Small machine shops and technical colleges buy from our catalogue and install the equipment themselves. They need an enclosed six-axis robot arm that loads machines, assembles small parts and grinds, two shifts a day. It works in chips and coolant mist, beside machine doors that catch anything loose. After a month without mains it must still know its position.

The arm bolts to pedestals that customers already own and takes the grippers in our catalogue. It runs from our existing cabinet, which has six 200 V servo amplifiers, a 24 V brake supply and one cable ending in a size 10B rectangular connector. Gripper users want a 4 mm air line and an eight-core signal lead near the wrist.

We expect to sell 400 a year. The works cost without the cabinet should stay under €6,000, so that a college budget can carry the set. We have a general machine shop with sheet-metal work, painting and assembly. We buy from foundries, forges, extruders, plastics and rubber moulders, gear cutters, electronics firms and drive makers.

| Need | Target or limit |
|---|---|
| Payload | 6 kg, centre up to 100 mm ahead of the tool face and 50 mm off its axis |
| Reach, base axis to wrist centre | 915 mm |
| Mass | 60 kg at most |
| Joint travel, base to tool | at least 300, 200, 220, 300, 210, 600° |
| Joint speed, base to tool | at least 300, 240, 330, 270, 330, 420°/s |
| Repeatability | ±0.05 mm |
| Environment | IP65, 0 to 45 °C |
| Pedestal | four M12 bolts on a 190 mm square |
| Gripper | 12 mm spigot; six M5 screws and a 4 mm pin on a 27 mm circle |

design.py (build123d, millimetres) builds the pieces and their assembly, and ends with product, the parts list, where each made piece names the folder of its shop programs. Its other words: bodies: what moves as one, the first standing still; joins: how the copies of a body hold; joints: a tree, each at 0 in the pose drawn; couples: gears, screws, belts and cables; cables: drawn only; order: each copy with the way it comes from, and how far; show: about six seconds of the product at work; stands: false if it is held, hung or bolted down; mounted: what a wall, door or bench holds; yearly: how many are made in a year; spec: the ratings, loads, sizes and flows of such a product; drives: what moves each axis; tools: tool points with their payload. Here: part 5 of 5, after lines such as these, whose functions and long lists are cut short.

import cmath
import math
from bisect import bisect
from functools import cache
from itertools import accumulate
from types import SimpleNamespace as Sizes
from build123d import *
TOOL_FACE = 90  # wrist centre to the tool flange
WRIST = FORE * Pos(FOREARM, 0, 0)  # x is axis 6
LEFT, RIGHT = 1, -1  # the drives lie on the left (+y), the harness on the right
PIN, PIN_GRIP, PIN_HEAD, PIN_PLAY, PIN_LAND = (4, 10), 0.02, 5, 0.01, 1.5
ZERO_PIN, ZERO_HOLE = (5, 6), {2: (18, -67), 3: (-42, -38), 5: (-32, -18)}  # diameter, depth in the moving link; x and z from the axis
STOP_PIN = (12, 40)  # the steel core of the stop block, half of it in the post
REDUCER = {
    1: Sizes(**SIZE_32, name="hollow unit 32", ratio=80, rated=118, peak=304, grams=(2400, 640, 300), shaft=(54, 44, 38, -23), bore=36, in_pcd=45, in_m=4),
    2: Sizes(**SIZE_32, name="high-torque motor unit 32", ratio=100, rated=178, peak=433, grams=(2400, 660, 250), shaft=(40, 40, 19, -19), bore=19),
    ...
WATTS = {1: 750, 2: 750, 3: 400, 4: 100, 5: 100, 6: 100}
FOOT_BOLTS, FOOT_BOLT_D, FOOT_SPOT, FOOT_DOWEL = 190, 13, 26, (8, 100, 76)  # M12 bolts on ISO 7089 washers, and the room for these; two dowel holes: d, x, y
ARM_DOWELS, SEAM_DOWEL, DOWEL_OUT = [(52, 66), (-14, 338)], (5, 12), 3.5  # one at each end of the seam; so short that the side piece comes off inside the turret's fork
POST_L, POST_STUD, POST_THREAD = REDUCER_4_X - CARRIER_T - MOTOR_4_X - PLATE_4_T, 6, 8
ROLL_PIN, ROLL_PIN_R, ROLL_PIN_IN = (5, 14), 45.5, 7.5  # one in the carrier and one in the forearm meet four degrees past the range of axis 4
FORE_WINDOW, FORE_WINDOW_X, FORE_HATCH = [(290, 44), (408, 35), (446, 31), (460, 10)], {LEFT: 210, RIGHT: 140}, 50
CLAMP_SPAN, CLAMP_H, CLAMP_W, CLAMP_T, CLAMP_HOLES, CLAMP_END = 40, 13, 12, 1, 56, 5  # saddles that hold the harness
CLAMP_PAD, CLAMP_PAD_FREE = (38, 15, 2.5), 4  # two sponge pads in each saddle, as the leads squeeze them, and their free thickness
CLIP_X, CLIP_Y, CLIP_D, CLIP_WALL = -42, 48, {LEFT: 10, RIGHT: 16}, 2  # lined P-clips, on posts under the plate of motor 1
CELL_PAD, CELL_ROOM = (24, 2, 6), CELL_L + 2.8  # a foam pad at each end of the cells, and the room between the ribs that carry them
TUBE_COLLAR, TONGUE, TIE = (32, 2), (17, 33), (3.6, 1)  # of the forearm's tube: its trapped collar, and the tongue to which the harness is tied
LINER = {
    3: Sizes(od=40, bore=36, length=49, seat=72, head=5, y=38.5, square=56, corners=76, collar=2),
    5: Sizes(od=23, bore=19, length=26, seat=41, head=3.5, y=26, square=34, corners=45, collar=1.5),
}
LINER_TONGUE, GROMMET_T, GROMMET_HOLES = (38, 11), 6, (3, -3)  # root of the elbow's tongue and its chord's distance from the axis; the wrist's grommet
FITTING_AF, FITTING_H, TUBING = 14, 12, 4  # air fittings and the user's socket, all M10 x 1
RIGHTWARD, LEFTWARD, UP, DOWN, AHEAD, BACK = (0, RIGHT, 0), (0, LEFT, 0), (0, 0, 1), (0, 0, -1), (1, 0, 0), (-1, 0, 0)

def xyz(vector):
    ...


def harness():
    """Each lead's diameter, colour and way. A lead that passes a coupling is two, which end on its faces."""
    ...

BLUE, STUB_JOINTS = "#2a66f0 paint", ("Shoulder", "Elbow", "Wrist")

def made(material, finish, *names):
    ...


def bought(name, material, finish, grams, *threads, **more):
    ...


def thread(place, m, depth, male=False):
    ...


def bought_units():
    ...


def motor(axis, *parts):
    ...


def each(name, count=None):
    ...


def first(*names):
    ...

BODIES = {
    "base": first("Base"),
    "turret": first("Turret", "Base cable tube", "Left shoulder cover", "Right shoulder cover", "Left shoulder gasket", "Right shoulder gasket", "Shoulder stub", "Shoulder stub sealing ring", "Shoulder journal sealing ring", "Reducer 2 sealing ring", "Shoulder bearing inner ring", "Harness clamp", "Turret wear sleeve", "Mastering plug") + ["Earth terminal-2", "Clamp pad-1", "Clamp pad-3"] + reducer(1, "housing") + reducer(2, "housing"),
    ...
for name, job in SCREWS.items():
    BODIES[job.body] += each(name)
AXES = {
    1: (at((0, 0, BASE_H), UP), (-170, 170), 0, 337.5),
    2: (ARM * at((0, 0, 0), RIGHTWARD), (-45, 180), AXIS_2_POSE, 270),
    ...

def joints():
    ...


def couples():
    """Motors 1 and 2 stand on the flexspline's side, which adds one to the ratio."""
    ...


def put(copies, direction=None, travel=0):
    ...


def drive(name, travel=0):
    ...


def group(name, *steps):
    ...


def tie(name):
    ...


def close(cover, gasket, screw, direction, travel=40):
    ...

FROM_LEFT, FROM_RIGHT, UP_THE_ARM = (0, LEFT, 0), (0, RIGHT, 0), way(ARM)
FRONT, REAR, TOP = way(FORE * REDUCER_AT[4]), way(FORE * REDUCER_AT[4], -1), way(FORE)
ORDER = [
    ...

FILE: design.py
    group("output ring", put("Output ring-1"), put("Flange seal-1", REAR, 35)), put("@output ring", FRONT, 40), drive("Output ring screw"),
    put(each("Post", 6)[4:], DOWN, 15), put(first("Small clip", "Large clip"), DOWN, 15), drive("Clip screw"),
    put("Earth terminal-1", BACK, 15), drive("Base earth screw"), put("Earth terminal-2", FROM_RIGHT, 15), drive("Turret earth screw"),
    put("Earth terminal-3", FROM_RIGHT, 15), drive("Forearm earth screw"), put(each("Lead coupling", 2), FROM_RIGHT, 40), put(each("Clamp pad", 2), FROM_RIGHT, 40),
    *(group(f"clamp {k}", put(f"Harness clamp-{k}"), put(f"Clamp pad-{k + 2}", FROM_LEFT, 15)) for k in (1, 2)),
    put("@clamp 1", FROM_RIGHT, 20), drive("Turret clamp screw"), put("@clamp 2", FROM_RIGHT, 35), drive("Arm clamp screw"),
    tie("Elbow cable tie"), tie("Cable tie"), put("Wrist grommet-1", FROM_RIGHT, 15), put(each("Mastering plug", 3), FROM_RIGHT, 40),
    group("rear cover", put("Rear cover-1"), put("Connector gasket-1", BACK, 10), put("Connector housing-1", BACK, 20), drive("Connector screw"), put("Connector hood-1", BACK, 15), put("Air fitting-1", BACK, 15),
          put("Encoder board-1", AHEAD, 30), drive("Board screw"), put(each("Cell pad", 2), AHEAD, 30), put(each("Cell", 2)[0], AHEAD, 30), put(each("Cell", 2)[1], AHEAD, 30), put("Cell strap-1", AHEAD, 30), drive("Cell strap screw")),
    *close("@rear cover", "Rear gasket-1", "Rear cover screw", BACK),
    *close("Bottom plate-1", "Bottom gasket-1", "Bottom plate screw", DOWN),
    *(step for k, (side, out) in enumerate((("Left", FROM_LEFT), ("Right", FROM_RIGHT)), 1) for step in [
        *close(f"{side} shoulder cover-1", f"{side} shoulder gasket-1", f"{side} shoulder cover screw", out),
        *close(f"Elbow cover-{k}", f"Elbow gasket-{k}", f"{side} elbow cover screw", out),
        *close(f"{side} forearm cover-1", f"{side} forearm gasket-1", f"{side} forearm cover screw", out),
        *[drive("Inner cover screw")] * (side == "Left")]),
]
CONNECTOR = "heavy-duty connector size 10B, modular insert of 20 contacts 16 A and 36 contacts 4 A with earth frame, bulkhead housing with latched hood and M25 gland, 250 V, IP65"

product = {
    "name": "Six-axis industrial arm, 6 kg, 915 mm",
    "yearly": 400,
    "pieces": {
        **made("aluminium A356", BLUE, "Base", "Rear cover", "Turret", "Left shoulder cover", "Right shoulder cover", "Upper arm body", "Upper arm side piece", "Elbow cover", "Elbow housing", "Forearm", "Left forearm cover", "Right forearm cover", "Wrist body"),
        **made("aluminium 6061-T6", "aluminium", "Base pulley", "Carrier", "Motor adapter"),
        **made("alloy steel 42CrMo4", "blackened steel", "Shoulder stub", "Elbow stub", "Wrist stub"),
        **made("steel C45", "blackened steel", "Idler eccentric"),
        **made("phenolic laminate", "brown plastic", "Forearm gear"),
        **made("rubber NBR", "#4a4c48 rubber", "Stop block"),
        **made("steel C45", "nickel", "Output ring", "Tool flange"),
        **made("acetal (POM)", "white plastic", "Base cable tube", "Elbow cable tube", "Forearm cable tube", "Wrist cable tube"),
        **made("mild steel S235", "zinc steel", "Base motor plate", "Arm motor plate", "Elbow motor plate", "Forearm motor plate"),
        **made("steel DC01", "zinc steel", "Bottom plate", "Harness clamp", "Cell strap"),
        # The gaskets are of 40 Shore A; the shoulders of the cover screws hold their squeeze to a fifth.
        **made("rubber NBR", "black rubber", "Bottom gasket", "Rear gasket", "Left shoulder gasket", "Right shoulder gasket", "Elbow gasket", "Left forearm gasket", "Right forearm gasket"),
        **made("FR4", "green plastic", "Encoder board"),
        **bought_units(),
        "Connector gasket": bought("flange gasket for a size 10B bulkhead housing, nbr", "rubber", "black rubber", 2),
        "Connector housing": bought(CONNECTOR, "aluminium", "#55574e paint", 210),
        "Connector hood": bought(CONNECTOR, "aluminium", "#55574e paint", 260),
        "Air fitting": bought("push-in bulkhead union M10 x 1, 4 mm tube, 10 bar", "brass", "black plastic", 15, thread(Pos(), 10, FITTING_H, True)),
        "User socket": bought("panel socket M8, 8 contacts, 30 V 1.5 A, M10 x 1 rear thread, IP67", "brass", "black plastic", 15, thread(Pos(), 10, FITTING_H, True)),
        "Cell": bought("lithium cell ER14505, 3.6 V 2.4 Ah, with lead and plug", "steel", "#7a3fa0 plastic", 19),
        "Cell pad": bought("self-adhesive foam pad {0} x {2}, {1} thick".format(*CELL_PAD), "foam", "black rubber", 0.1),
        "Hatch plug": bought(f"blind grommet {FORE_HATCH}, nbr", "rubber", "black rubber", 10),
        "Post": bought(f"male-female hexagon standoff M4 x {POST_L} + {POST_STUD}, 7 across flats, steel", "steel", "zinc steel", 10, thread(Pos(), 4, POST_STUD, True), thread(Pos(0, 0, POST_L), 4, POST_THREAD)),
        **{f"{size} clip": bought(f"rubber-lined P-clip DIN 3016, {CLIP_D[side]} x {CLAMP_W}", "steel", "zinc steel", 6) for size, side in (("Small", LEFT), ("Large", RIGHT))},
        "Earth terminal": bought("insulated ring terminal M4 for 2.5 mm2, with toothed ring", "copper", "blue plastic", 1),
        **{name: bought(f"cable tie {TIE[0]} x {length}, PA66", "PA6", "black plastic", length / 250, flexible=True) for name, length in (("Cable tie", 100), ("Elbow cable tie", 140), ("Encoder tie", 200), ("Brake tie", 300))},
        "Clamp pad": bought("self-adhesive EPDM sponge pad {} x {}, {} thick".format(*CLAMP_PAD[:2], CLAMP_PAD_FREE), "foam", "black rubber", 0.5),
        "Wrist grommet": bought(f"slit two-hole cable grommet {LINER[5].bore} x {GROMMET_T}, nbr", "rubber", "black rubber", 2),
        "Mastering plug": bought(f"blanking plug for a {ZERO_PIN[0]} mm hole, nbr", "rubber", "black rubber", 0.3),
        "Lead coupling": bought("keyed and latched wire-to-wire connector pair, 14 contacts, 250 V 5 A, on a self-adhesive base", "PA6", "black plastic", 8),
        "Drive pin": bought(f"diamond locating pin, shank {PIN[0]} r6, head {PIN_HEAD} g6, {PIN[1]} long, hardened and ground", "alloy steel", "ground steel", 1),
        **{name: {"bought": "ISO2338 {}x{}".format(*size)} for name, size in (("Seam dowel", SEAM_DOWEL), ("Stop pin", STOP_PIN), ("Roll stop pin", ROLL_PIN))},
    },
    "bodies": BODIES,
    "joins": [
        ["Turret seal-1", "Base-1", "press"], ["Forearm seal-1", "Elbow housing-1", "press"], ["Flange seal-1", "Output ring-1", "press"],
        ["Shoulder bearing outer ring-1", "Upper arm body-1", "press"], ["Elbow bearing outer ring-1", "Elbow housing-1", "press"], ["Wrist bearing outer ring-1", "Wrist body-1", "press"],
        # Each inner ring slides on its stub, and is gripped only by the squeezed O-ring in the journal
        *([f"{joint} bearing inner ring-1", f"{joint} journal sealing ring-1", "press"] for joint in STUB_JOINTS),
        ["Forearm cable tube-1", "Forearm-1", "press"], ["Hatch plug-1", "Forearm-1", "press"], ["Cable tie-1", "Forearm cable tube-1", "tie"],
        ["Shoulder seal-1", "Upper arm body-1", "press"], ["Elbow seal-1", "Elbow housing-1", "press"], ["Wrist seal-1", "Wrist body-1", "press"],
        ["Turret wear sleeve-1", "Turret-1", "press"], ["Forearm wear sleeve-1", "Forearm-1", "press"], ["Idler inner ring-1", "Idler eccentric-1", "press"],
        *([dowel, "Upper arm body-1", "press"] for dowel in each("Seam dowel", 2)),
        ["Stop pin-1", "Base-1", "press"], ["Stop block-1", "Stop pin-1", "press"], ["Roll stop pin-1", "Carrier-1", "press"], ["Roll stop pin-2", "Forearm-1", "press"], ["Drive pin-1", "Tool flange-1", "press"],
        ["Elbow cable tube-1", "Elbow housing-1", "press"], ["Wrist cable tube-1", "Wrist body-1", "press"], ["Wrist grommet-1", "Wrist cable tube-1", "press"],
        ["Elbow cable tie-1", "Elbow cable tube-1", "tie"], ["Brake tie-1", *motor(2, "brake"), "tie"], ["Encoder tie-1", *motor(2, "encoder"), "tie"],
        *([plug, link, "press"] for plug, link in zip(each("Mastering plug", 3), first("Turret", "Upper arm side piece", "Forearm"))),
        *([pad, seat, "glue"] for pad, seat in zip(each("Clamp pad", 4), first("Turret", "Upper arm side piece") + each("Harness clamp", 2))),
        *([pair, link, "glue"] for pair, link in zip(each("Lead coupling", 2), first("Upper arm side piece", "Forearm"))),
        *([pad, "Rear cover-1", "glue"] for pad in each("Cell pad", 2)),
    ],
    "joints": list(joints()),
    "couples": list(couples()),

    # The ratings are the reducers'; each motor gives more through its gearing, and its amplifier holds the peak down to them.
    # On axis 3 the motor sets the rating (1.27 N m x 80 x 0.75), and the amplifier the peak.
    "drives": [{"joint": f"axis {axis}", "by": motor(axis, "stator", "rotor"), "rated": unit.rated, "peak": unit.peak, "speed": AXES[axis][3], "brake": True} | ({"rated": 76, "peak": 137} if axis == 3 else {}) for axis, unit in REDUCER.items()],
    "tools": [{"on": "Tool flange-1", "at": xyz((WRIST * Pos(TOOL_FACE, 0, 0)).position), "payload_kg": 6}],
    # Supply, all from the controller's cabinet through the main connector; the cabinet is left out.
    # - 200 V three-phase from six servo amplifiers, one to each motor: 4.2 A (12.6 A peak) to motors 1 and 2 and 2.6 A (7.8 A) to motor 3,
    #   on 0.75 mm2 cores; 1.1 A (3.3 A) to motors 4 to 6, on 0.25 mm2. Each orange cable holds U, V, W, earth and the brake's pair:
    #   thin-wall ETFE cores of 1.5 or 1.0 mm, under a foil screen and a polyurethane skin. The screens of the green cables end on pin 6 of the board's sockets.
    # - 24 V, 2 A from the cabinet's brake relays, one to each spring-applied brake: 0.4 A at most, in the orange cables.
    # - 5 V, 0.6 A from the amplifiers to the encoder board, by its trunk cable; 0.1 A and one data pair to each encoder, in the green cables.
    # - 3.6 V from two lithium cells, through diodes on that board, keeps the encoders' turn counts: 0.3 mA in all.
    # - The cabinet's 16 A breaker and each amplifier's own fuses guard the 200 V; a 3 A fuse guards the 24 V.
    # - Earth: a yellow lead from the connector's frame to a stud in the base, one to a stud in the turret, and a third, of 1.5 mm2, to a stud in the forearm,
    #   through both lead couplings, where the earth cores of motors 4 and 6 join it (0.05 ohm to the wrist). The upper arm is earthed by motors 2 and 3.
    # - The user's eight cores (24 V, 1 A) and air tube (7 bar) end on the forearm.
    # The stop buttons on pendant and cabinet open a two-channel circuit, which takes the torque off all amplifiers and drops the 24 V of the brakes.
    "cables": [{"d": d, "finish": f"{colour} rubber", "through": points} for d, colour, points in harness()],
    "order": ORDER,
    "show": [
        {"move": {"axis 1": -50, "axis 2": -50, "axis 3": 15, "axis 4": 0, "axis 5": -65, "axis 6": 0}, "seconds": 1.4},
        {"move": {"axis 2": -70, "axis 3": 25, "axis 5": -55, "axis 6": 90}, "seconds": 0.8},
        {"move": {"axis 1": 30, "axis 2": -15, "axis 3": 30, "axis 4": 90, "axis 5": 50, "axis 6": -90}, "seconds": 1.3},
        {"move": {"axis 1": 125, "axis 2": -65, "axis 3": 20, "axis 4": 0, "axis 5": -55, "axis 6": -270}, "seconds": 1.3},
        {"move": {f"axis {axis}": 0 for axis in AXES}, "seconds": 1.4},
    ],
    "spec": {"grams": 50000, "ip": 65, "volts": 200, "watts": sum(WATTS.values()), "mates": [["Base-1", f"holes {FOOT_BOLTS}"], ["Tool flange-1", f"PCD {REDUCER[6].out_pcd}"]]},
    "stands": False,
    "mounted": ["Base-1"],
}
